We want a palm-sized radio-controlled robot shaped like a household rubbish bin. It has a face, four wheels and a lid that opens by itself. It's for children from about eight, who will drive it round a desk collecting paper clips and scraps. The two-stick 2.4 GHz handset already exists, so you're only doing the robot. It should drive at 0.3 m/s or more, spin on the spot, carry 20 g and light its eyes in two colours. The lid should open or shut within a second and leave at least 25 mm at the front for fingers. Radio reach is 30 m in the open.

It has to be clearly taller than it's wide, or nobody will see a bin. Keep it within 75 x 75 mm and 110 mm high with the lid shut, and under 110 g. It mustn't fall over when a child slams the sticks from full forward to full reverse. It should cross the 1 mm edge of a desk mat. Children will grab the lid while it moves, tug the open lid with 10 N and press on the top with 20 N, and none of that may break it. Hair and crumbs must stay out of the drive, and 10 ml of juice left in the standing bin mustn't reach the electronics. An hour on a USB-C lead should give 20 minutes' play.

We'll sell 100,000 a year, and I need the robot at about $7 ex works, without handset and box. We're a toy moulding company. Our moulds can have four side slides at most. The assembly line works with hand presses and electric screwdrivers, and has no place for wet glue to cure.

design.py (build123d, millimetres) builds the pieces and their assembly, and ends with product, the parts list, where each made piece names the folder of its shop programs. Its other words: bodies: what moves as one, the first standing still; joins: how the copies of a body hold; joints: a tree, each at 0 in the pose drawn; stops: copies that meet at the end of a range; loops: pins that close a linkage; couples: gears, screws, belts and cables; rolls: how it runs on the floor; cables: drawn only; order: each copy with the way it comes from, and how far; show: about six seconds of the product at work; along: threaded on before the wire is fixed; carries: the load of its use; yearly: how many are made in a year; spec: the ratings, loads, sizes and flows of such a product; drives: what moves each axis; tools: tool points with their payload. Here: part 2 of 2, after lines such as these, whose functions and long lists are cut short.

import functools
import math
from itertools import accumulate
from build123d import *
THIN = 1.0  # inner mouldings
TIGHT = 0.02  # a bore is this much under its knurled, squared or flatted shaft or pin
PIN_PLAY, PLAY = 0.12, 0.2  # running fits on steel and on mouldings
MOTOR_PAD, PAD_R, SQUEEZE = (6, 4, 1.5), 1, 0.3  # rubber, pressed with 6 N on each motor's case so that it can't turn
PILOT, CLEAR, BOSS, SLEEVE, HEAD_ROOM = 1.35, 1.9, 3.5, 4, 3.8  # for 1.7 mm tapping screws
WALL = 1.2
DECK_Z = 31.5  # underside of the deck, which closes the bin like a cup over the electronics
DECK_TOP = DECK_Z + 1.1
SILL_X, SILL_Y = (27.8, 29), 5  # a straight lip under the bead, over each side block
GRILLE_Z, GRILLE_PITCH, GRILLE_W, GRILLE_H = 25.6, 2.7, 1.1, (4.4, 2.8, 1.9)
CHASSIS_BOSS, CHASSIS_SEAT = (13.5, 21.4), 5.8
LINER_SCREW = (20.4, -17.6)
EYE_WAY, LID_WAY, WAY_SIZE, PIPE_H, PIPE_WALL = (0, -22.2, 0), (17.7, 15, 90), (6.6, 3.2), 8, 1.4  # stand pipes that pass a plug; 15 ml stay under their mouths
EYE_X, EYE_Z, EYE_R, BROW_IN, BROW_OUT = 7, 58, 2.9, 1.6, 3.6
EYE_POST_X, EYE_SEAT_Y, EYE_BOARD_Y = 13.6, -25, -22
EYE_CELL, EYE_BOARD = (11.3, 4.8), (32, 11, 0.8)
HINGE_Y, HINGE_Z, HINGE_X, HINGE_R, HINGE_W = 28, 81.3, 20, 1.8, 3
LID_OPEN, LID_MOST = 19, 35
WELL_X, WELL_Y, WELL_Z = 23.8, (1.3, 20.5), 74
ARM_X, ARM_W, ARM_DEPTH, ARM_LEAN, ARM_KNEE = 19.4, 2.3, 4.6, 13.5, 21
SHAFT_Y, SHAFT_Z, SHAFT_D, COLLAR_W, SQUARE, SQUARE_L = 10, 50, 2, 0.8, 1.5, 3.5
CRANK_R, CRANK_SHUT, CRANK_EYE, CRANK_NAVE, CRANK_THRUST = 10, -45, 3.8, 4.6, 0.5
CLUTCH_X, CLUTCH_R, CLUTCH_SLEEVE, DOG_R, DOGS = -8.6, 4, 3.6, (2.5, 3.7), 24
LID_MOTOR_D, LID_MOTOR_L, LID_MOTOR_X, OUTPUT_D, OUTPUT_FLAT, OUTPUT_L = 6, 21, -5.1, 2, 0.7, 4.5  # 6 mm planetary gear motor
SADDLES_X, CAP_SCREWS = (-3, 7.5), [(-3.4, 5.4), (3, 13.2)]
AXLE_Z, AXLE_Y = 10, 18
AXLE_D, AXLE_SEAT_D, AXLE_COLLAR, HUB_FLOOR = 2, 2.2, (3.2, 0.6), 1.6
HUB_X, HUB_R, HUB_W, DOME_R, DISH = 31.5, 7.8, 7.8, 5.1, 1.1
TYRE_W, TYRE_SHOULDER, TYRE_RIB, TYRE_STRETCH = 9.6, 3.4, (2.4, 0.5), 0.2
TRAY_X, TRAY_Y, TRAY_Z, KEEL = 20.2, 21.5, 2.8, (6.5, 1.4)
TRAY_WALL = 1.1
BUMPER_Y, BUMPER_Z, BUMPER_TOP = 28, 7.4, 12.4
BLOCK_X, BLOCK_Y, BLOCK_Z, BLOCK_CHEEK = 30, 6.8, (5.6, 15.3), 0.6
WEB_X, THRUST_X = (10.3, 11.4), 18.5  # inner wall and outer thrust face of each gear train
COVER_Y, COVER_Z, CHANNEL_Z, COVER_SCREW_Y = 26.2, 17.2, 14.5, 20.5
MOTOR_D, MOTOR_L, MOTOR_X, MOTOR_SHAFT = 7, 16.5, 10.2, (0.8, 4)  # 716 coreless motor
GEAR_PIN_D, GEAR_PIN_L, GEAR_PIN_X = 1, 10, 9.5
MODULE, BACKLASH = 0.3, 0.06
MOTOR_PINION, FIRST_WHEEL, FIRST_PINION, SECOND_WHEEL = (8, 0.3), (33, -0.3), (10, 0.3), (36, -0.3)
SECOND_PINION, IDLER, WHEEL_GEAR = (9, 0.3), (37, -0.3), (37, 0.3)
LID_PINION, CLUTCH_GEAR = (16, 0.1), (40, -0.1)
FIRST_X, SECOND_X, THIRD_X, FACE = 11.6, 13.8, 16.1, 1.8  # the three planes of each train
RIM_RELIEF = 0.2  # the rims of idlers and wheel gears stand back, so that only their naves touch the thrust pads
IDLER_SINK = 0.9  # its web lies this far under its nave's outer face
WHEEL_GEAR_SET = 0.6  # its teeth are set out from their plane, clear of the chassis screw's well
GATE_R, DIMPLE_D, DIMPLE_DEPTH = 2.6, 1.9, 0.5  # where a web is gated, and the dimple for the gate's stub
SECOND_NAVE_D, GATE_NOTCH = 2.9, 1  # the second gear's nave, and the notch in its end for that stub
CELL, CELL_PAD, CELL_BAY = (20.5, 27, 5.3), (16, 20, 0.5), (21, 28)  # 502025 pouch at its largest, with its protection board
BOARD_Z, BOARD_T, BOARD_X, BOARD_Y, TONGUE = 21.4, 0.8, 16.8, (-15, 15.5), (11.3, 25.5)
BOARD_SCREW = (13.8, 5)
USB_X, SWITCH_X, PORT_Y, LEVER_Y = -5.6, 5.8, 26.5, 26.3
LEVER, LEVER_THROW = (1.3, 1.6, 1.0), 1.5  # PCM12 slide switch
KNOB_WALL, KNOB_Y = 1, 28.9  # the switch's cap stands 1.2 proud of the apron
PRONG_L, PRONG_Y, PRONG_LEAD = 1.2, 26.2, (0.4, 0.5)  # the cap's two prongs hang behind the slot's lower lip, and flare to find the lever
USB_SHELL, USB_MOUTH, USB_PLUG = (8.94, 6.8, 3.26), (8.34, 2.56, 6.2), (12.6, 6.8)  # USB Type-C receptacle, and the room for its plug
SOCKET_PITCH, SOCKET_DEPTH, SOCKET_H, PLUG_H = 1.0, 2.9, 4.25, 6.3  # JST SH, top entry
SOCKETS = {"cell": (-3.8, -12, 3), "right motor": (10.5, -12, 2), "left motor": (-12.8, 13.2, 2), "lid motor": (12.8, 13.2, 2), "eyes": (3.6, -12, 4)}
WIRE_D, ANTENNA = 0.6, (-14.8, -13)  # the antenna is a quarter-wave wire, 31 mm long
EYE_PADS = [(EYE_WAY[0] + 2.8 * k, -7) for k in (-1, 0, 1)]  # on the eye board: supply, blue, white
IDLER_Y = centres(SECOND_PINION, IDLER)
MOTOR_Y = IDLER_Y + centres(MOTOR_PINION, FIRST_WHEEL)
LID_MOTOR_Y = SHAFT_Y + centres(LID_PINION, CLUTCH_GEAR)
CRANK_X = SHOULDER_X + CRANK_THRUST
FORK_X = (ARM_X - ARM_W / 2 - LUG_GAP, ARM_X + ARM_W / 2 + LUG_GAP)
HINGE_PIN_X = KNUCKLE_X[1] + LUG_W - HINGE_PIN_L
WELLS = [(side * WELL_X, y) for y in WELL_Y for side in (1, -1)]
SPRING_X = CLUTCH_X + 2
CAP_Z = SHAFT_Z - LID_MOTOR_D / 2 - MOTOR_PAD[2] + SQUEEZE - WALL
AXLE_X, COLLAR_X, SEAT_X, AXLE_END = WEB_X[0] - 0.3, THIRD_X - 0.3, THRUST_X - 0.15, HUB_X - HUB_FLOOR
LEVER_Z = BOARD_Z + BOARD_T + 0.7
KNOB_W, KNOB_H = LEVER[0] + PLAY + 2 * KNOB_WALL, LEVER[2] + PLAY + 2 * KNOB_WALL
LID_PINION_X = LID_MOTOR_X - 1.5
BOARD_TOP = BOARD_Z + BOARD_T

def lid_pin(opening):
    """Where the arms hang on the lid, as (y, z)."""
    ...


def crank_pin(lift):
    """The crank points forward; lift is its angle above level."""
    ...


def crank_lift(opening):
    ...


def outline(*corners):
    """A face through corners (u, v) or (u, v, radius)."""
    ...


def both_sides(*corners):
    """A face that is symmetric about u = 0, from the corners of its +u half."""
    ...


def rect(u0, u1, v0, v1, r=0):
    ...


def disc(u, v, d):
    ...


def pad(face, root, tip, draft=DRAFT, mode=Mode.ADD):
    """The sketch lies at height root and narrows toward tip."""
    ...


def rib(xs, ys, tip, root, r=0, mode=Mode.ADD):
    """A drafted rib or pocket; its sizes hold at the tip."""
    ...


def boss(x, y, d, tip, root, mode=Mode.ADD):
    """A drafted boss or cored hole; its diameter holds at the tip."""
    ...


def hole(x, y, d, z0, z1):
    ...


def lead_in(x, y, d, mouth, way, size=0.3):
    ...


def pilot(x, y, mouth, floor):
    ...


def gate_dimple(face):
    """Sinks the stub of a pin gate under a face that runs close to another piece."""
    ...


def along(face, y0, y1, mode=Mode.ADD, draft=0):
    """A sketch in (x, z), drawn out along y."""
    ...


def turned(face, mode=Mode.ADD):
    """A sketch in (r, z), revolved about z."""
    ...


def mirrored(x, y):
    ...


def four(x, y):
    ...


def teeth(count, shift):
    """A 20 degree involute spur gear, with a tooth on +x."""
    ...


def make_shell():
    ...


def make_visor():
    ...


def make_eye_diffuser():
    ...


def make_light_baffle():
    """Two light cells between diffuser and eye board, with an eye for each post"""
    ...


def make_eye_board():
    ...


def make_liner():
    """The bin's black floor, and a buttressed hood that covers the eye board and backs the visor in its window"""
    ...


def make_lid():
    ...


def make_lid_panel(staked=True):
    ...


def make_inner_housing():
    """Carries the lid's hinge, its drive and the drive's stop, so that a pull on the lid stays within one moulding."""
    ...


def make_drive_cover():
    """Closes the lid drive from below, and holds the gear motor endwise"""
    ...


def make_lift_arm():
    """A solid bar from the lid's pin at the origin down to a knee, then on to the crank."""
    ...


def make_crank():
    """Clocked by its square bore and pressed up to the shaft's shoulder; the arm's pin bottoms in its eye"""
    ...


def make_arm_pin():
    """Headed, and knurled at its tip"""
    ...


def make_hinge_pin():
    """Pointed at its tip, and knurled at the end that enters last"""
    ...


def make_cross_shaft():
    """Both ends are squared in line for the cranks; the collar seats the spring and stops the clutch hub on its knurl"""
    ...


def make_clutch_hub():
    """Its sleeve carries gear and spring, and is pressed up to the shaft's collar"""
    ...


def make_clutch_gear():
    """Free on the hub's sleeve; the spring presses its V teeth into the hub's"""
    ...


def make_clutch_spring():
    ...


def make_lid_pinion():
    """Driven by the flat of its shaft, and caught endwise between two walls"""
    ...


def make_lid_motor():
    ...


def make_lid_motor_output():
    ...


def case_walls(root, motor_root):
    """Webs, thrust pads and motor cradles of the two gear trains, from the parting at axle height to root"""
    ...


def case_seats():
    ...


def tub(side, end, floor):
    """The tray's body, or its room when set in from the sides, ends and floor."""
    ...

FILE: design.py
def make_chassis_tray():
    floor, end, (low, high) = TRAY_Z + TRAY_WALL, 1.5, BLOCK_Z
    with BuildPart() as room:
        add(tub(TRAY_WALL, end, TRAY_WALL))
        with BuildPart(mode=Mode.SUBTRACT):
            case_walls(TRAY_Z, TRAY_Z)
            for x, y in four(*CHASSIS_BOSS):
                boss(x, y, SLEEVE, AXLE_Z, TRAY_Z)
                rib((math.copysign(WEB_X[1] - 0.3, x), x), (y - 1.6, y + 1.6), AXLE_Z, TRAY_Z)
                boss(x, y, HEAD_ROOM + 1.7, CHASSIS_SEAT + WALL, TRAY_Z)
    with BuildPart() as tray:
        add(tub(0, 0, 0))
        add(room.part, mode=Mode.SUBTRACT)
        for s in (1, -1):
            with BuildPart():  # the bumper, with its plate and two notches
                pad(rect(-TRAY_X, TRAY_X, -BUMPER_Y, BUMPER_Y, 2), AXLE_Z, BUMPER_TOP)
                pad(rect(-BLOCK_X, BLOCK_X, *sorted((s * (BUMPER_Y - end), -s * BLOCK_X))), AXLE_Z, BUMPER_TOP, 0, Mode.SUBTRACT)
            along(rect(-7, 7, BUMPER_Z + 0.5, BUMPER_Z + 3.8, 0.5), s * (BUMPER_Y - 0.5), s * (BUMPER_Y + 0.3))
            for x in (10.3, -10.3):
                along(rect(x - 1.7, x + 1.7, BUMPER_Z + 0.7, BUMPER_Z + 2.4, 0.3), s * (BUMPER_Y - 0.6), s * (BUMPER_Y + 1), Mode.SUBTRACT)
            with BuildPart():  # the block between the wheels, cored from below
                pad(rect(*sorted((s * (TRAY_X - 0.5), s * BLOCK_X)), -BLOCK_Y, BLOCK_Y, 0.5), AXLE_Z, low)
                pad(rect(*sorted((s * (TRAY_X + 0.1), s * BLOCK_X)), -BLOCK_Y, BLOCK_Y, 0.5), AXLE_Z, high)
                along(outline((s * (BLOCK_X + 0.2), high - 2.2), (s * (BLOCK_X + 0.2), high), (s * (BLOCK_X - 1.4), high)), -AXLE_Y, AXLE_Y, Mode.SUBTRACT)
            for way in (1, -1):  # a raised cheek at each end of its bevel
                with BuildPart():
                    rib((s * (BLOCK_X - 4), s * (BLOCK_X - 0.15)), (way * (SILL_Y + 0.4), way * (BLOCK_Y - 0.15)), high + BLOCK_CHEEK, high - 2.5, 0.3)
                    along(outline((s * (BLOCK_X + 0.2), high - 1.5), (s * (BLOCK_X + 0.2), high + BLOCK_CHEEK), (s * (BLOCK_X - 1.3), high + BLOCK_CHEEK)), -AXLE_Y, AXLE_Y, Mode.SUBTRACT)
            rib((s * (TRAY_X + 1.2), s * (BLOCK_X - 1.4)), (WALL - BLOCK_Y, BLOCK_Y - WALL), high - 1.4, low, 0.5, Mode.SUBTRACT)
            boss(0, s * COVER_SCREW_Y, BOSS, CHANNEL_Z - THIN, floor + KEEL[1])
            pilot(0, s * COVER_SCREW_Y, CHANNEL_Z - THIN, CHANNEL_Z - 6.5)
        for x, y in four(*CHASSIS_BOSS):
            boss(x, y, HEAD_ROOM - 0.2, CHASSIS_SEAT, TRAY_Z, Mode.SUBTRACT)
            boss(x, y, CLEAR, AXLE_Z, TRAY_Z, Mode.SUBTRACT)
        case_seats()
    return tray.part


def lead_hole(side):
    """Where a drive motor's leads leave the gear case."""
    x, y = side * (MOTOR_X - MOTOR_L - 1.4), side * (MOTOR_Y + 4.6)
    return rect(x - 1.5, x + 1.5, y - 2.3, y + 2.3, 0.6)


def make_gear_cover():
    """Closes both gear trains, clamps the motors, and carries cell and main board"""
    under, low = COVER_Z - THIN, CHANNEL_Z - THIN
    with BuildPart() as room:
        pad(rect(TRAY_WALL - TRAY_X, TRAY_X - TRAY_WALL, THIN - COVER_Y, COVER_Y - THIN, 0.5), AXLE_Z, under)
        pad(rect(-WEB_X[1] + 0.3, WEB_X[1] - 0.3, -BUMPER_Y, BUMPER_Y), low, COVER_Z, 0, Mode.SUBTRACT)
        with BuildPart(mode=Mode.SUBTRACT):
            case_walls(COVER_Z, CHANNEL_Z)
    with BuildPart() as cover:
        pad(rect(-TRAY_X, TRAY_X, -COVER_Y, COVER_Y, 1.5), AXLE_Z, COVER_Z)
        rib((-CELL_BAY[0] / 2, CELL_BAY[0] / 2), (-BUMPER_Y, BUMPER_Y), CHANNEL_Z, COVER_Z, mode=Mode.SUBTRACT)
        add(room.part, mode=Mode.SUBTRACT)
        for x, y in four(*CHASSIS_BOSS):
            hole(x, y, BOSS + 0.5, under, COVER_Z)
        for x, y in mirrored(*BOARD_SCREW):
            boss(x, y, BOSS, BOARD_Z, COVER_Z)
            pilot(x, y, BOARD_Z, COVER_Z - 0.5)
        for s in (1, -1):
            hole(0, s * COVER_SCREW_Y, CLEAR, low, CHANNEL_Z)
            rib((-1.5, 4.5), (s * (CELL_BAY[1] / 2 + 0.1), s * (CELL_BAY[1] / 2 + 0.1 + THIN)), BOARD_Z, CHANNEL_Z)  # the ends of the cell's bay
        for x, y in ((USB_X, TONGUE[1] - 1.2), (SWITCH_X, TONGUE[1] - 2.2)):  # these back socket and switch
            rib((x - 2.5, x + 2.5), (y, y + THIN), BOARD_Z, CHANNEL_Z)
        rib((-8, 8), (-24.4, -23.4), GRILLE_Z + 3.2, CHANNEL_Z)  # a dark screen behind the grille
        for s in (1, -1):
            pad(lead_hole(s), low, CHANNEL_Z, 0, Mode.SUBTRACT)
        case_seats()
    return cover.part


def make_motor_pad():
    """Self-adhesive"""
    length, w, t = MOTOR_PAD
    with BuildPart() as rubber:
        pad(rect(-length / 2, length / 2, -w / 2, w / 2, PAD_R), 0, t, 0)
    return rubber.part


def make_drive_motor():
    bore = MOTOR_SHAFT[0] / 2 + 0.03
    with BuildPart() as motor:
        turned(outline((0, -MOTOR_L), (MOTOR_D / 2, -MOTOR_L, 0.3), (MOTOR_D / 2, 0, 0.3), (bore, 0), (bore, -12), (0, -12)))
    return motor.part


def make_drive_rotor():
    with BuildPart() as rotor:
        pad(disc(0, 0, MOTOR_SHAFT[0]), -11.95, MOTOR_SHAFT[1], 0)
        chamfer(rotor.edges().group_by(Axis.Z)[-1], 0.1)
    return rotor.part


def make_motor_pinion():
    with BuildPart() as pinion:
        pad(teeth(*MOTOR_PINION), 0, FACE + 0.6, 0)
        hole(0, 0, MOTOR_SHAFT[0] - TIGHT, 0, FACE + 0.6)
        lead_in(0, 0, MOTOR_SHAFT[0] - TIGHT, 0, 1, 0.15)
    return pinion.part


def make_first_gear():
    length = THIRD_X - 0.3 - FIRST_X
    with BuildPart() as gear:
        pad(teeth(*FIRST_WHEEL), 0, FACE, 0)
        pad(teeth(*FIRST_PINION), FACE, length, 0)
        gate_dimple(0)
        hole(0, 0, GEAR_PIN_D + PIN_PLAY, 0, length)
        lead_in(0, 0, GEAR_PIN_D + PIN_PLAY, 0, 1)
    return gear.part


def make_second_gear():
    wheel, length = SECOND_X - FIRST_X, THRUST_X - 0.1 - FIRST_X
    with BuildPart() as gear:
        pad(disc(0, 0, SECOND_NAVE_D), 0, wheel, 0)
        pad(teeth(*SECOND_WHEEL), wheel, wheel + FACE, 0)
        pad(teeth(*SECOND_PINION), wheel + FACE, length, 0)
        rib((0, SECOND_NAVE_D), (-GATE_NOTCH / 2, GATE_NOTCH / 2), DIMPLE_DEPTH, 0, mode=Mode.SUBTRACT)
        hole(0, 0, GEAR_PIN_D + PIN_PLAY, 0, length)
        lead_in(0, 0, GEAR_PIN_D + PIN_PLAY, 0, 1)
    return gear.part


def relieve_rim(nave, face, depth):
    """Sinks a gear's web and sets its rim back from the face of its nave."""
    rim, beyond = face - RIM_RELIEF, IDLER_Y
    turned(outline((nave, face), (nave + 0.1, face - depth), (3.9, face - depth), (4, rim), (beyond, rim), (beyond, face)), Mode.SUBTRACT)


def make_idler():
    width = THRUST_X - 0.15 - THIRD_X
    with BuildPart() as gear:
        pad(teeth(*IDLER), 0.15, width, 0)
        pad(disc(0, 0, 2.8), -0.1, 0.15, 0)
        relieve_rim(1.5, width, IDLER_SINK)
        hole(0, 0, GEAR_PIN_D + PIN_PLAY, -0.1, width)
        lead_in(0, 0, GEAR_PIN_D + PIN_PLAY, -0.1, 1, 0.2)
    return gear.part


def make_wheel_gear():
    width, face, nave = SEAT_X - THIRD_X, WHEEL_GEAR_SET, COLLAR_X - THIRD_X
    with BuildPart() as gear:
        pad(teeth(*WHEEL_GEAR), face, width, 0)
        pad(disc(0, 0, AXLE_D + 2 * THIN), nave, face, 0)
        relieve_rim(2, width, 0.6)
        hole(0, 0, AXLE_SEAT_D - TIGHT, nave, width)
        lead_in(0, 0, AXLE_SEAT_D - TIGHT, nave, 1, 0.2)
    return gear.part


def axle_profile():
    """(r, x) along a stub axle: inner journal, collar, the wheel gear's seat, then outer journal and the hub's seat"""
    r, seat, (collar_d, collar_w) = AXLE_D / 2, AXLE_SEAT_D / 2, AXLE_COLLAR
    return [(0, AXLE_X), (r, AXLE_X), (r, COLLAR_X - collar_w), (collar_d / 2, COLLAR_X - collar_w), (collar_d / 2, COLLAR_X), (seat, COLLAR_X),
            (seat, SEAT_X - 0.3), (r, SEAT_X), (r, AXLE_END - 0.3), (r - 0.2, AXLE_END), (0, AXLE_END)]


def make_stub_axle():
    """The gear is pressed up to the collar, and passes clear over the hub's knurl; the tip bottoms in the hub"""
    with BuildPart() as axle:
        turned(outline(*axle_profile()))
    return axle.part


def make_hub():
    """A dished ring round a domed centre, at z = 0; the rib on its barrel keeps the tyre on."""
    bore, nave, middle, (wide, high) = (AXLE_D - TIGHT) / 2, TRAY_X + 0.2 - HUB_X, 0.2 - TYRE_W / 2, TYRE_RIB
    with BuildPart() as hub:
        turned(outline((0, -DISH), (DOME_R, -DISH), (DOME_R + 0.25, -DISH, 0.1), (HUB_R - 0.8, 0, 1), (HUB_R - 0.06, 0, 0.25), (HUB_R, middle + wide / 2),
                       (HUB_R + high, middle + wide / 2 - 0.4), (HUB_R + high, middle - wide / 2 + 0.4), (HUB_R, middle - wide / 2), (HUB_R - 0.06, -HUB_W),
                       (HUB_R - 1, -HUB_W), (HUB_R - 1.1, -1.5), (DOME_R, -DISH - THIN, 0.5), (bore + 1.15, -DISH - THIN + 0.6), (bore + 1, nave), (bore + 0.3, nave), (bore, nave + 0.3),
                       (bore, -HUB_FLOOR), (0, -HUB_FLOOR)))
        turned(outline((0, -DISH), (DOME_R, -DISH), (DOME_R - 0.3, -0.25, 0.8), (1.5, 0.25, 12), (0, 0.25)))
    return hub.part


def make_tyre():
    half, (wide, high) = TYRE_W / 2, TYRE_RIB
    tread, lip, bore = half - TYRE_SHOULDER, HUB_R + 0.3, HUB_R - TYRE_STRETCH  # stretched over the hub
    with BuildPart() as tyre:
        with BuildSketch(Plane.XZ):
            with BuildLine():
                Polyline((lip, half), (bore - 0.06, half - 0.2), (bore, wide / 2), (bore + high, wide / 2 - 0.4), (bore + high, 0))
                EllipticalCenterArc((lip, tread), AXLE_Z - lip, TYRE_SHOULDER, start_angle=0, arc_size=90)
                Line((AXLE_Z, tread), (AXLE_Z, 0))
                mirror(about=Plane.XZ)
            make_face()
        revolve(axis=Axis.Z)
    return tyre.part


# ---------------------------------------------------------------- electrics
def make_main_board():
    with BuildPart() as board:
        pad(both_sides((BOARD_X, BOARD_Y[0], 1), (BOARD_X, BOARD_Y[1], 1), (TONGUE[0], BOARD_Y[1], 1), (TONGUE[0], TONGUE[1], 1)), 0, BOARD_T, 0)
        half = (KNOB_W + LEVER_THROW) / 2 + 0.3
        pad(rect(SWITCH_X - half, SWITCH_X + half, LEVER_Y - LEVER[1] - PLAY, BUMPER_Y, 0.5), 0, BOARD_T, 0, Mode.SUBTRACT)  # for the switch's cap
        for x, y in mirrored(*BOARD_SCREW):
            hole(x, y, CLEAR, 0, BOARD_T)
    return board.part


def make_cell():
    w, length, t = CELL
    with BuildPart() as cell:
        pad(rect(-w / 2, w / 2, -length / 2, length / 2), 0, t, 0)
        fillet(cell.edges().filter_by(Axis.Y), 1.2)
    return cell.part


def make_cell_pad():
    """Double-sided foam tape"""
    w, length, t = CELL_PAD
    with BuildPart() as tape:
        pad(rect(-w / 2, w / 2, -length / 2, length / 2, PAD_R), 0, t, 0)
    return tape.part


def make_charging_socket():
    """USB Type-C receptacle, its mouth at y = 0."""
    (w, depth, h), (mouth_w, mouth_h, reach) = USB_SHELL, USB_MOUTH
    with BuildPart() as socket:
        along(rect(-w / 2, w / 2, 0, h, h / 2), -depth, 0)
        along(rect(-mouth_w / 2, mouth_w / 2, (h - mouth_h) / 2, (h + mouth_h) / 2, mouth_h / 2), -reach, 0, Mode.SUBTRACT)
        along(rect(-3.35, 3.35, h / 2 - 0.35, h / 2 + 0.35), -reach, -1.5)
    return socket.part


def make_slide_switch():
    """PCM12 side-operated switch, the tip of its lever at y = 0, the lever's middle at z = 0."""
    (w, length, h), low = LEVER, BOARD_TOP - LEVER_Z
    with BuildPart() as switch:
        pad(rect(-3.35, 3.35, -4.2, -length), low, -low, 0)
        along(rect(-(w + LEVER_THROW) / 2, (w + LEVER_THROW) / 2, -h / 2 - 0.03, h / 2 + 0.03), -length, -3.6, Mode.SUBTRACT)
    return switch.part


def make_switch_lever():
    w, _, h = LEVER
    with BuildPart() as lever:
        along(rect(-w / 2, w / 2, -h / 2, h / 2), 0, -3.55)
    return lever.part


def cap_fork():
    """The lever's room in the switch's cap, open at the tips of the prongs."""
    half, tips, (wide, long) = KNOB_W / 2 - KNOB_WALL, KNOB_H / 2 + PRONG_L, PRONG_LEAD
    return both_sides((half, KNOB_WALL - KNOB_H / 2), (half, tips - long), (half + wide, tips))


def make_switch_cap():
    """A slider with two grooves for grip, caught between apron and switch; its fork drops over the lever, whose tip is at z = 0"""
    back, tip = 0.1 - LEVER[1], KNOB_Y - LEVER_Y
    with BuildPart() as cap:
        pad(rect(-KNOB_W / 2, KNOB_W / 2, -KNOB_H / 2, KNOB_H / 2, 0.4), back, tip)
        pad(rect(-KNOB_W / 2, KNOB_W / 2, 0, KNOB_H / 2 + PRONG_L), back, PRONG_Y - LEVER_Y)
        pad(cap_fork(), back, PLAY, 0, Mode.SUBTRACT)
        for x in (-0.55, 0.55):
            along(outline((x - 0.3, tip), (x, tip - 0.3), (x + 0.3, tip)), -KNOB_H, KNOB_H, Mode.SUBTRACT)
    return cap.part


def plug_outline(poles, play=0.0):
    """The key on one side lets the plug in one way only."""
    x, y = poles * SOCKET_PITCH / 2 + 0.45 + play, 0.95 + play
    return outline((-x, -y), (x, -y), (x, y - 0.6), (x - 0.4, y - 0.6), (x - 0.4, y), (0.4 - x, y), (0.4 - x, y - 0.6), (-x, y - 0.6))


def make_socket(poles):
    x = poles * SOCKET_PITCH / 2 + 1
    with BuildPart() as socket:
        pad(rect(-x, x, -SOCKET_DEPTH / 2, SOCKET_DEPTH / 2), 0, SOCKET_H, 0)
        pad(plug_outline(poles), 1.3, SOCKET_H, 0, Mode.SUBTRACT)
    return socket.part


def make_plug(poles):
    x = poles * SOCKET_PITCH / 2 + 1
    with BuildPart() as plug:
        pad(plug_outline(poles, 0.01), 1.3, PLUG_H, 0)
        pad(rect(-x, x, -1.3, 1.3), PLUG_H - 1.2, PLUG_H, 0)
    return plug.part


def make_pin(d, length):
    with BuildPart() as pin:
        pad(disc(0, 0, d), 0, length, 0)
        chamfer(pin.edges().filter_by(GeomType.CIRCLE), d / 10)
    return pin.part


def make_screw(length):
    """1.7 mm pan-head tapping screw with a cross recess."""
    with BuildPart() as screw:
        turned(outline((0, -length), (0.15, -length), (0.85, 1.36 - length), (0.85, 0), (1.6, 0), (1.6, 0.82), (1.1, 1.41), (0, 1.41)))
        for u, v in ((0.85, 0.18), (0.18, 0.85)):
            pad(rect(-u, u, -v, v), 0.6, 1.41, 0, Mode.SUBTRACT)
    return screw.part


# ---------------------------------------------------------------- assembly
def on_axis(x, y, z, turn=0.0, side=1):
    """Stands a piece's z along +x, its x along +y; side -1 is the same turned half round about the robot's middle."""
    return Rot(0, 0, 90 - 90 * side) * Pos(x, y, z) * Plane.YZ.location * Rot(0, 0, turn)


def meshed(turn, driver, driven, toward):
    """How far a gear is turned to mesh with its neighbour, from which it lies in the direction toward."""
    return toward + 180 + 180 / driven[0] - (turn - toward) * driver[0] / driven[0]


SIDES = (1, -1)
IDLER_TURN = {way: meshed(0, SECOND_PINION, IDLER, 90 - 90 * way) for way in SIDES}
WHEEL_TURN = {way: meshed(IDLER_TURN[way], IDLER, WHEEL_GEAR, 90 - 90 * way) for way in SIDES}
FIRST_TURN = meshed(0, SECOND_WHEEL, FIRST_PINION, 0)
MOTOR_TURN = meshed(FIRST_TURN, FIRST_WHEEL, MOTOR_PINION, 0)
CORNERS = [(side, way) for side in SIDES for way in SIDES]
LIFT = crank_lift(LID_OPEN)
TOP_PIN, LOW_PIN = lid_pin(LID_OPEN), crank_pin(LIFT)
ARM_TURN = -math.degrees(math.atan2((TOP_PIN - LOW_PIN).X, (TOP_PIN - LOW_PIN).Y))
LID_PINION_TURN = meshed(0, CLUTCH_GEAR, LID_PINION, 0)
PINS = [(FORK_X[0] - THIN - 0.03, TOP_PIN, SIDES), (-FORK_X[1], LOW_PIN, SIDES[::-1])]  # the upper ones point outward, the lower ones inward

if __name__ == "__main__":
    raised = Pos(0, HINGE_Y, HINGE_Z) * Rot(-LID_OPEN, 0, 0) * Pos(0, -HINGE_Y, -HINGE_Z)
    rearward, upward = Rot(-90, 0, 0), Rot(180, 0, 0)
    hub, tyre, axle, wheel_gear, idler = make_hub(), make_tyre(), make_stub_axle(), make_wheel_gear(), make_idler()
    first, second, pinion, motor, rotor = make_first_gear(), make_second_gear(), make_motor_pinion(), make_drive_motor(), make_drive_rotor()
    arm, crank = make_lift_arm(), make_crank()
    gear_pin, arm_pin, hinge_pin, motor_pad = make_pin(GEAR_PIN_D, GEAR_PIN_L), make_arm_pin(), make_hinge_pin(), make_motor_pad()
    screw = {length: make_screw(length) for length in (5, 8, 10)}
    socket, plug = make_socket(2), make_plug(2)
    two_pole = [Pos(x, y, BOARD_TOP) for x, y, poles in SOCKETS.values() if poles == 2]
    assembly = Compound(children=[
        Pos() * make_chassis_tray(),  # Chassis tray-1
        Pos() * make_gear_cover(),  # Gear cover-1
        *[Pos(s * 1.2, s * MOTOR_Y, TRAY_Z + TRAY_WALL + KEEL[1]) * motor_pad for s in SIDES],  # Motor pad
        Pos(sum(SADDLES_X) / 2, LID_MOTOR_Y, CAP_Z + WALL) * motor_pad,  # Motor pad-3
        *[on_axis(MOTOR_X, MOTOR_Y, AXLE_Z, 0, s) * motor for s in SIDES],  # Drive motor
        *[on_axis(MOTOR_X, MOTOR_Y, AXLE_Z, 0, s) * rotor for s in SIDES],  # Drive rotor
        *[on_axis(FIRST_X, MOTOR_Y, AXLE_Z, MOTOR_TURN, s) * pinion for s in SIDES],  # Motor pinion
        *[on_axis(FIRST_X, IDLER_Y, AXLE_Z, FIRST_TURN, s) * first for s in SIDES],  # First gear
        *[on_axis(FIRST_X, 0, AXLE_Z, 0, s) * second for s in SIDES],  # Second gear
        *[on_axis(THIRD_X, way * IDLER_Y, AXLE_Z, IDLER_TURN[way], s) * idler for s, way in CORNERS],  # Idler
        *[on_axis(GEAR_PIN_X, y, AXLE_Z, 0, s) * gear_pin for s in SIDES for y in (IDLER_Y, 0, -IDLER_Y)],  # Gear pin
        *[on_axis(THIRD_X, way * AXLE_Y, AXLE_Z, WHEEL_TURN[way], s) * wheel_gear for s, way in CORNERS],  # Wheel gear
        *[on_axis(0, way * AXLE_Y, AXLE_Z, 0, s) * axle for s, way in CORNERS],  # Stub axle
        *[on_axis(HUB_X, way * AXLE_Y, AXLE_Z, 0, s) * hub for s, way in CORNERS],  # Hub
        *[on_axis(HUB_X + 0.2 - TYRE_W / 2, way * AXLE_Y, AXLE_Z, 0, s) * tyre for s, way in CORNERS],  # Tyre
        Pos(0, 0, CHANNEL_Z) * make_cell_pad(),  # Cell pad-1
        Pos(0, 0, CHANNEL_Z + CELL_PAD[2]) * make_cell(),  # Cell-1
        Pos(0, 0, BOARD_Z) * make_main_board(),  # Main board-1
        Pos(USB_X, PORT_Y, BOARD_TOP) * make_charging_socket(),  # Charging socket-1
        Pos(SWITCH_X, LEVER_Y, LEVER_Z) * make_slide_switch(),  # Slide switch-1
        Pos(SWITCH_X + LEVER_THROW / 2, LEVER_Y, LEVER_Z) * make_switch_lever(),  # Switch lever-1
        Pos(SWITCH_X + LEVER_THROW / 2, LEVER_Y, LEVER_Z) * rearward * make_switch_cap(),  # Switch cap-1
        *[place * socket for place in two_pole],  # Lead socket
        *[place * plug for place in two_pole],  # Lead plug
        Pos(*SOCKETS["cell"][:2], BOARD_TOP) * make_socket(3),  # Cell socket-1
        Pos(*SOCKETS["cell"][:2], BOARD_TOP) * make_plug(3),  # Cell plug-1
        Pos(*SOCKETS["eyes"][:2], BOARD_TOP) * make_socket(4),  # Eye socket-1
        Pos(*SOCKETS["eyes"][:2], BOARD_TOP) * make_plug(4),  # Eye plug-1
        Pos() * make_shell(),  # Shell-1
        Pos() * make_visor(),  # Visor-1
        Pos() * make_eye_diffuser(),  # Eye diffuser-1
        Pos() * make_light_baffle(),  # Light baffle-1
        Pos(0, EYE_BOARD_Y + EYE_BOARD[2], EYE_Z) * Rot(90, 0, 0) * make_eye_board(),  # Eye board-1
        Pos() * make_liner(),  # Liner-1
        Pos() * make_drive_cover(),  # Drive cover-1
        Pos() * make_inner_housing(),  # Inner housing-1
        on_axis(-LID_MOTOR_X, -LID_MOTOR_Y, SHAFT_Z, 0, -1) * make_lid_motor(),  # Lid motor-1
        on_axis(-LID_MOTOR_X, -LID_MOTOR_Y, SHAFT_Z, 180 - LID_PINION_TURN, -1) * make_lid_motor_output(),  # Lid motor output-1
        on_axis(-LID_PINION_X, -LID_MOTOR_Y, SHAFT_Z, 180 - LID_PINION_TURN, -1) * make_lid_pinion(),  # Lid pinion-1
        on_axis(0, SHAFT_Y, SHAFT_Z, -LIFT) * make_cross_shaft(),  # Cross shaft-1
        on_axis(CLUTCH_X, SHAFT_Y, SHAFT_Z) * make_clutch_hub(),  # Clutch hub-1
        on_axis(CLUTCH_X, SHAFT_Y, SHAFT_Z) * make_clutch_gear(),  # Clutch gear-1
        on_axis(SPRING_X, SHAFT_Y, SHAFT_Z) * make_clutch_spring(),  # Clutch spring-1
        *[on_axis(CRANK_X, s * SHAFT_Y, SHAFT_Z, 90 + s * (90 - LIFT), s) * crank for s in SIDES],  # Crank
        *[on_axis(s * ARM_X - ARM_W / 2, TOP_PIN.X, TOP_PIN.Y, ARM_TURN) * arm for s in SIDES],  # Lift arm
        *[on_axis(x, s * at.X, at.Y, 0, s) * arm_pin for x, at, sides in PINS for s in sides],  # Arm pin
        *[on_axis(HINGE_PIN_X, s * HINGE_Y, HINGE_Z, 0, s) * hinge_pin for s in SIDES],  # Hinge pin
        raised * make_lid(),  # Lid-1
        raised * make_lid_panel(),  # Lid panel-1
        *[Pos(0, s * COVER_SCREW_Y, CHANNEL_Z) * screw[5] for s in SIDES],  # Cover screw
        *[Pos(x, y, BOARD_TOP) * screw[5] for x, y in mirrored(*BOARD_SCREW)],  # Board screw
        *[Pos(x, EYE_BOARD_Y + EYE_BOARD[2], EYE_Z) * rearward * screw[5] for x in (EYE_POST_X, -EYE_POST_X)],  # Eye screw
        *[Pos(x, y, DECK_TOP + THIN) * screw[5] for x, y in mirrored(*LINER_SCREW)],  # Deck screw
        *[Pos(x, y, CAP_Z) * upward * screw[10] for x, y in CAP_SCREWS],  # Drive screw
        *[Pos(x, y, WELL_Z + THIN) * screw[5] for x, y in WELLS],  # Housing screw
        *[Pos(x, y, CHASSIS_SEAT) * upward * screw[8] for x, y in four(*CHASSIS_BOSS)],  # Chassis screw
    ])

# ---------------------------------------------------------------- product
def copies(name, *numbers):
    return [f"{name}-{n}" for n in numbers]


def made(material, finish, **more):
    return {"material": material, "finish": finish, **more}


def hinge(name, x, y, z, on="frame", **more):
    return {"name": name, "type": "hinge", "on": on, "moves": name, "at": [x, y, z], "axis": [1, 0, 0], **more}


def gearing(follows, drive, driven, driver, between):
    return {"follows": follows, "drive": drive, "ratio": -driver[0] / driven[0], "between": between}


def put(names, way, travel):
    return {"put": [names] if isinstance(names, str) else names, "from": list(way), "travel": travel}


def rolled(group, y, way, gear):
    """Lays in a shaft at y whose gear meshes on the side opposite way: down, sideways into mesh, then rolling about the pitch point."""
    return {"put": [f"@{group}"], "turn": {"at": [0, y - way * MODULE * gear[0] / 2, AXLE_Z], "axis": [way, 0, 0], "angle": 11}, "path": [[0, 0.75 * way, 0], [0, 0, 22]]}


def wire(colour, *spots):
    return {"d": WIRE_D, "finish": f"{colour} plastic", "through": [["frame", list(at), list(way)] for at, way in spots]}


UP, DOWN, FORE, AFT, LEFT, RIGHT = (0, 0, 1), (0, 0, -1), (0, -1, 0), (0, 1, 0), (1, 0, 0), (-1, 0, 0)
WHITE, BLACK = "#f1eff0 plastic", "#1b1b1d plastic"
ACETAL, NYLON = made("acetal (POM)", "#ece9df plastic"), made("PA6", "#d9d4c3 plastic")
MOTOR, GEAR_MOTOR = "coreless brushed motor 716, 3.7 V 0.3 A, 24000 rpm, 0.8 mm knurled shaft", "coreless gear motor 6 x 21 mm, 3.7 V 0.05 A, planetary gearbox 700:1"
PLUG_TOP, OVER = BOARD_TOP + PLUG_H, DECK_Z - 0.9
WHEELS = ["left rear wheel", "left front wheel", "right front wheel", "right rear wheel"]
PLUGS = [*copies("Lead plug", 1, 2, 3), "Cell plug-1", "Eye plug-1"]
BIN_PLUGS = ["Lead plug-3", "Eye plug-1"]
SOLDERED = ["Charging socket-1", "Slide switch-1", *[plug.replace("plug", "socket") for plug in PLUGS]]
SWITCH = "slide switch PCM12, on-off, 6 V 0.3 A"
LID_UP = (0, math.sin(math.radians(LID_OPEN)), math.cos(math.radians(LID_OPEN)))

MADE = {
    "Shell": made("ABS", WHITE), "Lid": made("ABS", WHITE), "Lid panel": made("ABS", "#3d3d3f plastic", set=True),
    "Visor": made("PC", "#2b292a plastic"), "Eye diffuser": made("PC", "#f4f5f2 plastic"), "Light baffle": made("ABS", BLACK),
    "Liner": made("ABS", BLACK), "Inner housing": made("ABS", BLACK), "Drive cover": made("ABS", BLACK), "Switch cap": made("ABS", BLACK),
    "Chassis tray": made("ABS", BLACK), "Gear cover": made("ABS", BLACK),
    "Lift arm": made("acetal (POM)", WHITE), "Crank": NYLON, "Clutch hub": NYLON, "Clutch gear": ACETAL,
    "Lid pinion": NYLON, "Motor pinion": NYLON, "First gear": ACETAL,
    "Second gear": NYLON, "Idler": ACETAL, "Wheel gear": NYLON,
    "Hub": made("ABS", "#d4d4d6 plastic"), "Tyre": made("TPE", "black rubber"),
    **{name: made("cold-heading steel C10C", "nickel") for name in ("Stub axle", "Cross shaft", "Arm pin", "Hinge pin")},
    "Clutch spring": made("stainless steel 304", "stainless steel"), "Cell pad": made("foam", "grey foam"), "Motor pad": made("rubber", "black rubber"),
    "Main board": made("FR4", "green"), "Eye board": made("FR4", "green"),
}
BOUGHT = {
    "Drive motor": {"bought": MOTOR, "finish": "steel", "material": "steel", "grams": 2.6},
    "Drive rotor": {"bought": MOTOR, "finish": "steel", "material": "steel", "grams": 0.06},
    "Lid motor": {"bought": GEAR_MOTOR, "finish": "steel", "material": "steel", "grams": 1.2},
    "Lid motor output": {"bought": GEAR_MOTOR, "finish": "black plastic", "material": "acetal (POM)", "grams": 0.1},
    "Cell": {"bought": "lithium-ion pouch cell 502025, 3.7 V 200 mAh, with protection board and thermistor", "finish": "aluminium", "grams": 5},
    "Charging socket": {"bought": "USB Type-C receptacle, 6 pins, 5 V", "finish": "stainless steel", "material": "steel", "grams": 0.5},
    "Slide switch": {"bought": SWITCH, "finish": "black plastic", "grams": 0.1},
    "Switch lever": {"bought": SWITCH, "finish": "black plastic", "grams": 0.01},
    "Lead socket": {"bought": "JST SH socket BM02B-SRSS-TB, 2 poles, 1 A", "finish": "ivory plastic", "grams": 0.06},
    "Lead plug": {"bought": "JST SH plug SHR-02V-S-B, 2 poles, 1 A", "finish": "white plastic", "grams": 0.03},
    "Cell socket": {"bought": "JST SH socket BM03B-SRSS-TB, 3 poles, 1 A", "finish": "ivory plastic", "grams": 0.08},
    "Cell plug": {"bought": "JST SH plug SHR-03V-S-B, 3 poles, 1 A", "finish": "white plastic", "grams": 0.04},
    "Eye socket": {"bought": "JST SH socket BM04B-SRSS-TB, 4 poles, 1 A", "finish": "ivory plastic", "grams": 0.1},
    "Eye plug": {"bought": "JST SH plug SHR-04V-S-B, 4 poles, 1 A", "finish": "white plastic", "grams": 0.05},  # one pole is empty, so that it can't be swapped with the cell's
    "Gear pin": {"bought": f"ISO2338 {GEAR_PIN_D}x{GEAR_PIN_L}"},
    **{f"{name} screw": {"bought": f"TAPPING 1.7x{length}", "finish": "blackened steel"}
       for name, length in (("Cover", 5), ("Board", 5), ("Eye", 5), ("Deck", 5), ("Drive", 10), ("Housing", 5), ("Chassis", 8))},
}

bodies, joints, couples, joins, trains = {"frame": ["Chassis tray-1"]}, [], [], [], []
for n, (name, (s, way)) in enumerate(zip(WHEELS, CORNERS), 1):
    idler_name = name.replace("wheel", "idler")
    bodies |= {name: [f"{piece}-{n}" for piece in ("Stub axle", "Wheel gear", "Hub", "Tyre")], idler_name: [f"Idler-{n}"]}
    joints += [hinge(name, s * THIRD_X, s * way * AXLE_Y, AXLE_Z), hinge(idler_name, s * (THIRD_X + 1), s * way * IDLER_Y, AXLE_Z)]
    joins += [[f"Wheel gear-{n}", f"Stub axle-{n}", "press"], [f"Hub-{n}", f"Stub axle-{n}", "press"], [f"Tyre-{n}", f"Hub-{n}", "press"]]
    # Gear and hub are pressed on with an anvil behind the axle's collar, each up to its stop, which leaves 0.35 of end float.
    trains += [{"group": f"hub {n}", "steps": [{"put": [f"Hub-{n}"]}, put(f"Tyre-{n}", (-s, 0, 0), 12)]},
               {"group": name, "steps": [{"put": [f"Stub axle-{n}"]}, put(f"Wheel gear-{n}", (s, 0, 0), 20), put(f"@hub {n}", (s, 0, 0), 12)]}]
for n, (side, s) in enumerate((("left", 1), ("right", -1)), 1):
    near, far, out = 2 * n - 1, 2 * n, (s, 0, 0)
    first_name, second_name, motor_name = f"{side} first gear", f"{side} second gear", f"{side} motor"
    near_idler, far_idler = (WHEELS[k - 1].replace("wheel", "idler") for k in (near, far))
    bodies |= {first_name: [f"First gear-{n}"], second_name: [f"Second gear-{n}"], motor_name: [f"Drive rotor-{n}", f"Motor pinion-{n}"]}
    joints += [hinge(first_name, s * SECOND_X, s * IDLER_Y, AXLE_Z), hinge(second_name, s * SECOND_X, 0, AXLE_Z), hinge(motor_name, s * MOTOR_X, s * MOTOR_Y, AXLE_Z)]
    couples += [gearing(near_idler, WHEELS[near - 1], IDLER, WHEEL_GEAR, [f"Idler-{near}", f"Wheel gear-{near}"]),
                gearing(second_name, near_idler, SECOND_PINION, IDLER, [f"Second gear-{n}", f"Idler-{near}"]),
                gearing(far_idler, second_name, IDLER, SECOND_PINION, [f"Idler-{far}", f"Second gear-{n}"]),
                gearing(WHEELS[far - 1], far_idler, WHEEL_GEAR, IDLER, [f"Wheel gear-{far}", f"Idler-{far}"]),
                gearing(first_name, second_name, FIRST_PINION, SECOND_WHEEL, [f"First gear-{n}", f"Second gear-{n}"]),
                gearing(motor_name, first_name, MOTOR_PINION, FIRST_WHEEL, [f"Motor pinion-{n}", f"First gear-{n}"])]
    joins += [[f"Motor pinion-{n}", f"Drive rotor-{n}", "press"]]
    # The motor goes in first. The shafts follow one by one, each rolled down its neighbour's teeth into its open seats;
    # only the near and middle shafts, which mesh twice, go down together, one in each gripper.
    near_shaft, middle_shaft, far_shaft = (f"{side} {place} shaft" for place in ("near", "middle", "far"))
    for shaft, pin, gears in ((near_shaft, 3 * n - 2, [f"First gear-{n}", f"Idler-{near}"]), (middle_shaft, 3 * n - 1, [f"Second gear-{n}"]), (far_shaft, 3 * n, [f"Idler-{far}"])):
        trains += [{"group": shaft, "steps": [{"put": [f"Gear pin-{pin}"]}, *[put(gear, out, 9) for gear in gears]]}]
    trains += [{"group": motor_name, "steps": [{"put": [f"Drive motor-{n}", f"Drive rotor-{n}"]}, put(f"Motor pinion-{n}", out, 5)]}, put(f"@{motor_name}", UP, 14),
               {"group": f"{side} shafts", "steps": [{"put": [f"@{near_shaft}"]}, put(f"@{middle_shaft}", (0, -s, 0), 10)]},
               rolled(f"{side} shafts", s * IDLER_Y, -s, FIRST_WHEEL), rolled(far_shaft, -s * IDLER_Y, -s, IDLER),
               rolled(WHEELS[near - 1], s * AXLE_Y, s, WHEEL_GEAR), rolled(WHEELS[far - 1], -s * AXLE_Y, -s, WHEEL_GEAR)]


def pole(socket, k):
    """The top of a plug, over its k-th pole."""
    x, y, poles = SOCKETS[socket]
    return x + (k - (poles - 1) / 2) * SOCKET_PITCH, y, PLUG_TOP


def looped(socket, k, way):
    """Up beside the board's edge, over, and down into the plug; way is the side of the socket that it comes from."""
    x, y, z = pole(socket, k)
    return [((x, y + way * 4.2, z), UP), ((x, y + way * 2.1, OVER), (0, -way, 0)), ((x, y, z), DOWN)]


def turned_back(x0, x1, y, way):
    """Half a turn under the deck from x0 to x1, entered along +y or -y."""
    return [((x0, y, OVER), (0, way, 0)), (((x0 + x1) / 2, y + way * abs(x1 - x0) / 2, OVER), (math.copysign(1, x1 - x0), 0, 0)), ((x1, y, OVER), (0, -way, 0))]


# Rail VBUS: 5 V 0.2 A from the Type-C socket feeds only the charger (MCP73833, 200 mA to 4.2 V), which watches the cell's thermistor.
# Rail VBAT: 3.7 V from the cell, by its protection board, its three-wire lead and a 1 A resettable fuse; 0.45 A with everything running.
# Rail VM is VBAT behind a 4 A MOSFET. The slide switch carries only its gate current, and so cuts all drives.
# Rail +3V0: 20 mA from VM through the regulator, for controller (ATtiny1616) and radio (nRF24L01P, with the antenna wire).
# Left motor and right motor: a bridge of four 4 A MOSFETs with two gate drivers over a 0.51 ohm shunt, and a two-wire lead each. The controller holds each to
# 0.17 A, and after 1 s at that limit switches it off for 3 s: a jammed motor (12 ohm) takes 0.16 W in the mean and warms by 15 K.
# Lid motor (0.05 A): a DRV8837 bridge and a two-wire lead. The controller reads its current on a 2.2 ohm shunt.
# Eyes: two blue and two white LEDs from VM, one MOSFET a colour, by the three-wire eye lead. No wire crosses a joint.
# The eyes' and the lid motor's leads come down their stand pipes, through a fork, and are set in flat loops under the deck.
# Drawn out (70 and 50 mm below the deck), they reach their sockets with the bin lying on its side next to the chassis.
cables = []
for k, colour in enumerate(("red", "yellow", "black")):
    x = pole("cell", k)[0]
    cables += [wire(colour, ((x, -CELL[1] / 2, CHANNEL_Z + 3), FORE), ((x, -16.2, BOARD_Z), UP), *looped("cell", k, -1))]
for k, colour in enumerate(("red", "black")):
    d, rear, lid_rear = k - 0.5, MOTOR_L - MOTOR_X, LID_MOTOR_X + LID_MOTOR_L
    (x, y, z), down_x = pole("lid motor", k), LID_WAY[0] - d
    cables += [
        wire(colour, ((rear, -MOTOR_Y - 0.6, AXLE_Z + d), LEFT), ((rear + 2, -MOTOR_Y - 2.7, AXLE_Z + d + 0.3), (0, -1, 0.3)),
             ((rear + 1.9, -MOTOR_Y - 5 + d, CHANNEL_Z), UP), *looped("right motor", k, -1)),
        wire(colour, ((-rear, MOTOR_Y + 0.6, AXLE_Z + d), RIGHT), ((-rear - 2, MOTOR_Y + 2.7, AXLE_Z + d + 0.3), (0, 1, 0.3)),
             ((-rear - 1.9, MOTOR_Y + 5 - d, CHANNEL_Z), UP), ((-WEB_X[0] - 0.3, MOTOR_Y + 5 - d, COVER_Z + 1.8), (-1, 0, 0.8)),
             ((pole("left motor", k)[0], MOTOR_Y + 5 - d, BOARD_TOP), UP), *looped("left motor", k, 1)),
        wire(colour, ((lid_rear, LID_MOTOR_Y + d, SHAFT_Z), LEFT), ((down_x + 1, LID_MOTOR_Y - 0.5 + d, SHAFT_Z - 3), (0, -0.4, -1)),
             ((down_x, LID_WAY[1], DECK_TOP + PIPE_H), DOWN), ((down_x, LID_WAY[1], DECK_TOP), DOWN),
             ((down_x, LID_WAY[1] - 2.1, OVER), FORE), *turned_back(down_x, 7.5 + d, -3, -1), ((x, y - 2.1, OVER), AFT), ((x, y, z), DOWN))]
for k, colour in enumerate(("white", "blue", "red")):
    (x, y, z), (pad_x, pad_z), back, up_x = pole("eyes", k), EYE_PADS[2 - k], EYE_BOARD_Y + EYE_BOARD[2], EYE_WAY[0] + 1 - k
    cables += [wire(colour, ((x, y, z), UP), ((x, y + 2.1, OVER), AFT), *turned_back(x, -12 - k, 2, 1), ((up_x, y + 1, OVER), FORE), ((up_x, EYE_WAY[1] + 2.1, OVER), FORE),
                    ((up_x, EYE_WAY[1], DECK_TOP), UP), ((up_x, EYE_WAY[1], DECK_TOP + PIPE_H), UP), ((pad_x, back + 1.8, EYE_Z + pad_z - 2), UP), ((pad_x, back, EYE_Z + pad_z), FORE))]
cables += [wire("white", ((*ANTENNA, BOARD_TOP), UP), ((ANTENNA[0] - 2.5, ANTENNA[1], BOARD_TOP + 2.6), RIGHT), ((-21, -9.5, BOARD_TOP + 3), AFT), ((-21, 12, BOARD_TOP + 3), AFT))]

product = {
    "name": "Radio-controlled desktop bin robot",
    "yearly": 100000,
    "pieces": {name: {"folder": name.lower().replace(" ", "_"), **piece} for name, piece in MADE.items()} | BOUGHT,
    "bodies": bodies | {
        "lid": ["Lid-1", "Lid panel-1", *copies("Hinge pin", 1, 2), *copies("Arm pin", 1, 2)],
        # The clutch gear turns with the shaft only up to the clutch's torque, and then ratchets over the hub's teeth
        "crank": ["Cross shaft-1", "Clutch hub-1", "Clutch gear-1", "Clutch spring-1", *copies("Crank", 1, 2), *copies("Arm pin", 3, 4)],
        "left arm": ["Lift arm-1"], "right arm": ["Lift arm-2"], "lid motor": ["Lid motor output-1", "Lid pinion-1"],
        "switch": ["Switch lever-1", "Switch cap-1"]},
    "joins": joins + [
        ["Lid panel-1", "Lid-1", "stake"], *[[pin, "Lid-1", "press"] for pin in copies("Hinge pin", 1, 2)],
        *[[f"Arm pin-{n}", seat, "press"] for n, seat in enumerate(("Lid panel-1", "Lid panel-1", "Crank-1", "Crank-2"), 1)],
        *[[part, "Cross shaft-1", "press"] for part in ("Clutch hub-1", "Crank-1", "Crank-2")],
        ["Lid pinion-1", "Lid motor output-1", "press"],
        # The pads are self-adhesive and peel off
        ["Cell pad-1", "Gear cover-1", "glue"], ["Cell-1", "Cell pad-1", "glue"],
        *[[f"Motor pad-{n}", seat, "glue"] for n, seat in enumerate(("Chassis tray-1", "Chassis tray-1", "Drive cover-1"), 1)],
        *[[part, "Main board-1", "solder"] for part in SOLDERED],
        # The plugs hold by their friction locks, and pull out by hand
        *[[plug, plug.replace("plug", "socket"), "press"] for plug in PLUGS]],
    "joints": joints + [
        hinge("lid", 0, HINGE_Y, HINGE_Z, axis=[-1, 0, 0], range=[-LID_OPEN, LID_MOST - LID_OPEN]),
        hinge("crank", 0, SHAFT_Y, SHAFT_Z, axis=[-1, 0, 0], range=[CRANK_SHUT - LIFT, crank_lift(LID_MOST) - LIFT]),
        hinge("left arm", ARM_X, LOW_PIN.X, LOW_PIN.Y, on="crank"), hinge("right arm", -ARM_X, LOW_PIN.X, LOW_PIN.Y, on="crank"),
        hinge("lid motor", LID_MOTOR_X, LID_MOTOR_Y, SHAFT_Z, axis=[-1, 0, 0]),
        hinge("switch", SWITCH_X, LEVER_Y - LEVER[1], LEVER_Z, type="slide", range=[-LEVER_THROW, 0])],
    "loops": [{"between": [arm_name, "lid"], "at": [s * ARM_X, TOP_PIN.X, TOP_PIN.Y], "axis": [1, 0, 0]} for arm_name, s in (("left arm", 1), ("right arm", -1))],
    "couples": couples + [gearing("lid motor", "crank", LID_PINION, CLUTCH_GEAR, ["Lid pinion-1", "Clutch gear-1"])],
    "stops": [{"joint": "crank", "at": CRANK_SHUT - LIFT, "between": ["Lid-1", "Shell-1"]},
              {"joint": "crank", "at": crank_lift(LID_MOST) - LIFT, "between": ["Crank-1", "Inner housing-1"]},
              *[{"joint": "switch", "at": end, "between": ["Switch lever-1", "Slide switch-1"]} for end in (-LEVER_THROW, 0)]],
    # Wheels: 33/8 x 36/10 x 37/9 = 61 to 1 gives 393 rpm, 0.41 m/s; the current limit holds the peak to 8 mN m.
    # Loaded, the body tips at 0.4 g. The controller therefore ramps the wheels' speed: at least 0.5 s from rest to full speed (0.08 g),
    # 0.3 s from full speed to rest (0.14 g, also on loss of signal), and a reversal is one after the other.
    # Crank: 700 x 2.5 to 1 gives 20 rpm, and 15 mN m with the motor stalled. The weight of lid and arms asks 1.2. The clutch holds 2.8 with no
    # friction at all, and lets go at 5 if greasy and 10 if dry, so only under a hand: the controller ends each stroke when the
    # motor's current has risen by 4 mA (2 mN m) against the stop.
    "drives": [{"joint": WHEELS[0], "by": ["Drive motor-1", "Drive rotor-1"], "rated": 0.004, "peak": 0.008, "speed": 2350},
               {"joint": WHEELS[2], "by": ["Drive motor-2", "Drive rotor-2"], "rated": 0.004, "peak": 0.008, "speed": 2350},
               {"joint": "crank", "by": ["Lid motor-1", "Lid motor output-1"], "rated": 0.005, "peak": 0.015, "speed": 120}],
    "tools": [{"on": "Liner-1", "at": [0, -11, DECK_TOP + THIN], "payload_kg": 0.02}],
    "rolls": {"along": [0, -1, 0], "wheels": [[name, f"Tyre-{n}"] for n, name in enumerate(WHEELS, 1)]},
    "carries": [{"on": ["Liner-1"], "newtons": 0.2}],
    "cables": cables,
    "order": [
        {"put": ["Chassis tray-1"]}, put(copies("Motor pad", 1, 2), UP, 12), *trains,
        put("Gear cover-1", UP, 12), put(copies("Cover screw", 1, 2), UP, 20),
        put("Cell pad-1", UP, 16), put("Cell-1", UP, 16),
        {"group": "main board", "steps": [{"put": ["Main board-1"]}, put([*SOLDERED, "Switch lever-1"], UP, 5)]},
        put("@main board", UP, 12), put(copies("Board screw", 1, 2), UP, 12),
        put([plug for plug in PLUGS if plug not in BIN_PLUGS], UP, 8),
        {"group": "eyes", "steps": [{"put": ["Visor-1"]}, put("Eye diffuser-1", AFT, 8), put("Light baffle-1", AFT, 6), put("Eye board-1", AFT, 4), put(copies("Eye screw", 1, 2), AFT, 6)]},
        {"group": "drive cover", "steps": [{"put": ["Drive cover-1"]}, put("Motor pad-3", UP, 8)]},
        {"group": "lid motor", "steps": [{"put": ["Lid motor-1", "Lid motor output-1"]}, put("Lid pinion-1", RIGHT, 5)]},
        {"group": "cross shaft", "steps": [{"put": ["Cross shaft-1"]}, put("Clutch spring-1", RIGHT, 20), put("Clutch gear-1", RIGHT, 12), put("Clutch hub-1", RIGHT, 18),
                                           put("Crank-1", LEFT, 6), put("Crank-2", RIGHT, 6)]},
        # The housing lies on its top. Its sides are open, so each arm is fed through its slot and pinned in view, with an anvil behind the crank.
        {"group": "housing", "steps": [
            {"put": ["Inner housing-1"]}, put("@cross shaft", DOWN, 26), put("@lid motor", LEFT, 40), put("@drive cover", DOWN, 20), put(copies("Drive screw", 1, 2), DOWN, 24),
            put(copies("Lift arm", 1, 2), DOWN, 66), put("Arm pin-3", LEFT, 15), put("Arm pin-4", RIGHT, 15)]},
        {"group": "lid", "steps": [{"put": ["Lid-1"]}, put("Lid panel-1", LID_UP, 20)]},
        # The hinge pins are pressed in through the lid's rear corners. With the lid open, a gripper squeezes each arm pin through its fork.
        {"group": "bin", "steps": [
            {"put": ["Shell-1"]}, {"put": ["@eyes"], "path": [[0, 10, 0], [0, 0, 40]]}, put("Liner-1", UP, 50), put(copies("Deck screw", 1, 2), UP, 55),
            put("@housing", UP, 50), put(copies("Housing screw", 1, 2, 3, 4), UP, 30), put("@lid", LID_UP, 25), put("Hinge pin-1", LEFT, 18), put("Hinge pin-2", RIGHT, 18),
            *[{"put": [f"Arm pin-{n}"], "path": [[-s * 10, 0, 0], [0, 0, -6], [0, -45, 0]]} for n, s in enumerate(SIDES, 1)]]},
        put(BIN_PLUGS, UP, 8),  # the bin lies on its side next to the chassis, and both sockets are open from above
        # The cap goes into its slot from inside and lies on the lower lip. With cap and lever at the same end, its fork finds the lever as the bin comes down.
        {"group": "bin with cap", "steps": [{"put": ["@bin"]}, {"put": ["Switch cap-1"], "path": [[0, -5, 0], [0, 0, -20]]}]},
        put("@bin with cap", UP, 25), put(copies("Chassis screw", 1, 2, 3, 4), DOWN, 14)],
    "show": [{"move": {"crank": CRANK_SHUT - LIFT}, "seconds": 0.6}, {"light": True, "seconds": 0.3}, {"move": {"roll": 120}, "seconds": 1.5},
             {"move": {"crank": crank_lift(LID_MOST) - LIFT}, "seconds": 1}, {"move": {"crank": CRANK_SHUT - LIFT}, "seconds": 1},
             {"move": {"roll": 0}, "seconds": 1.5}, {"move": {"crank": 0}, "seconds": 0.6}],
    "spec": {"size": [64, 65, None], "grams": 80, "volts": 3.7, "watts": 2.2, "run_hours": 0.33},
}
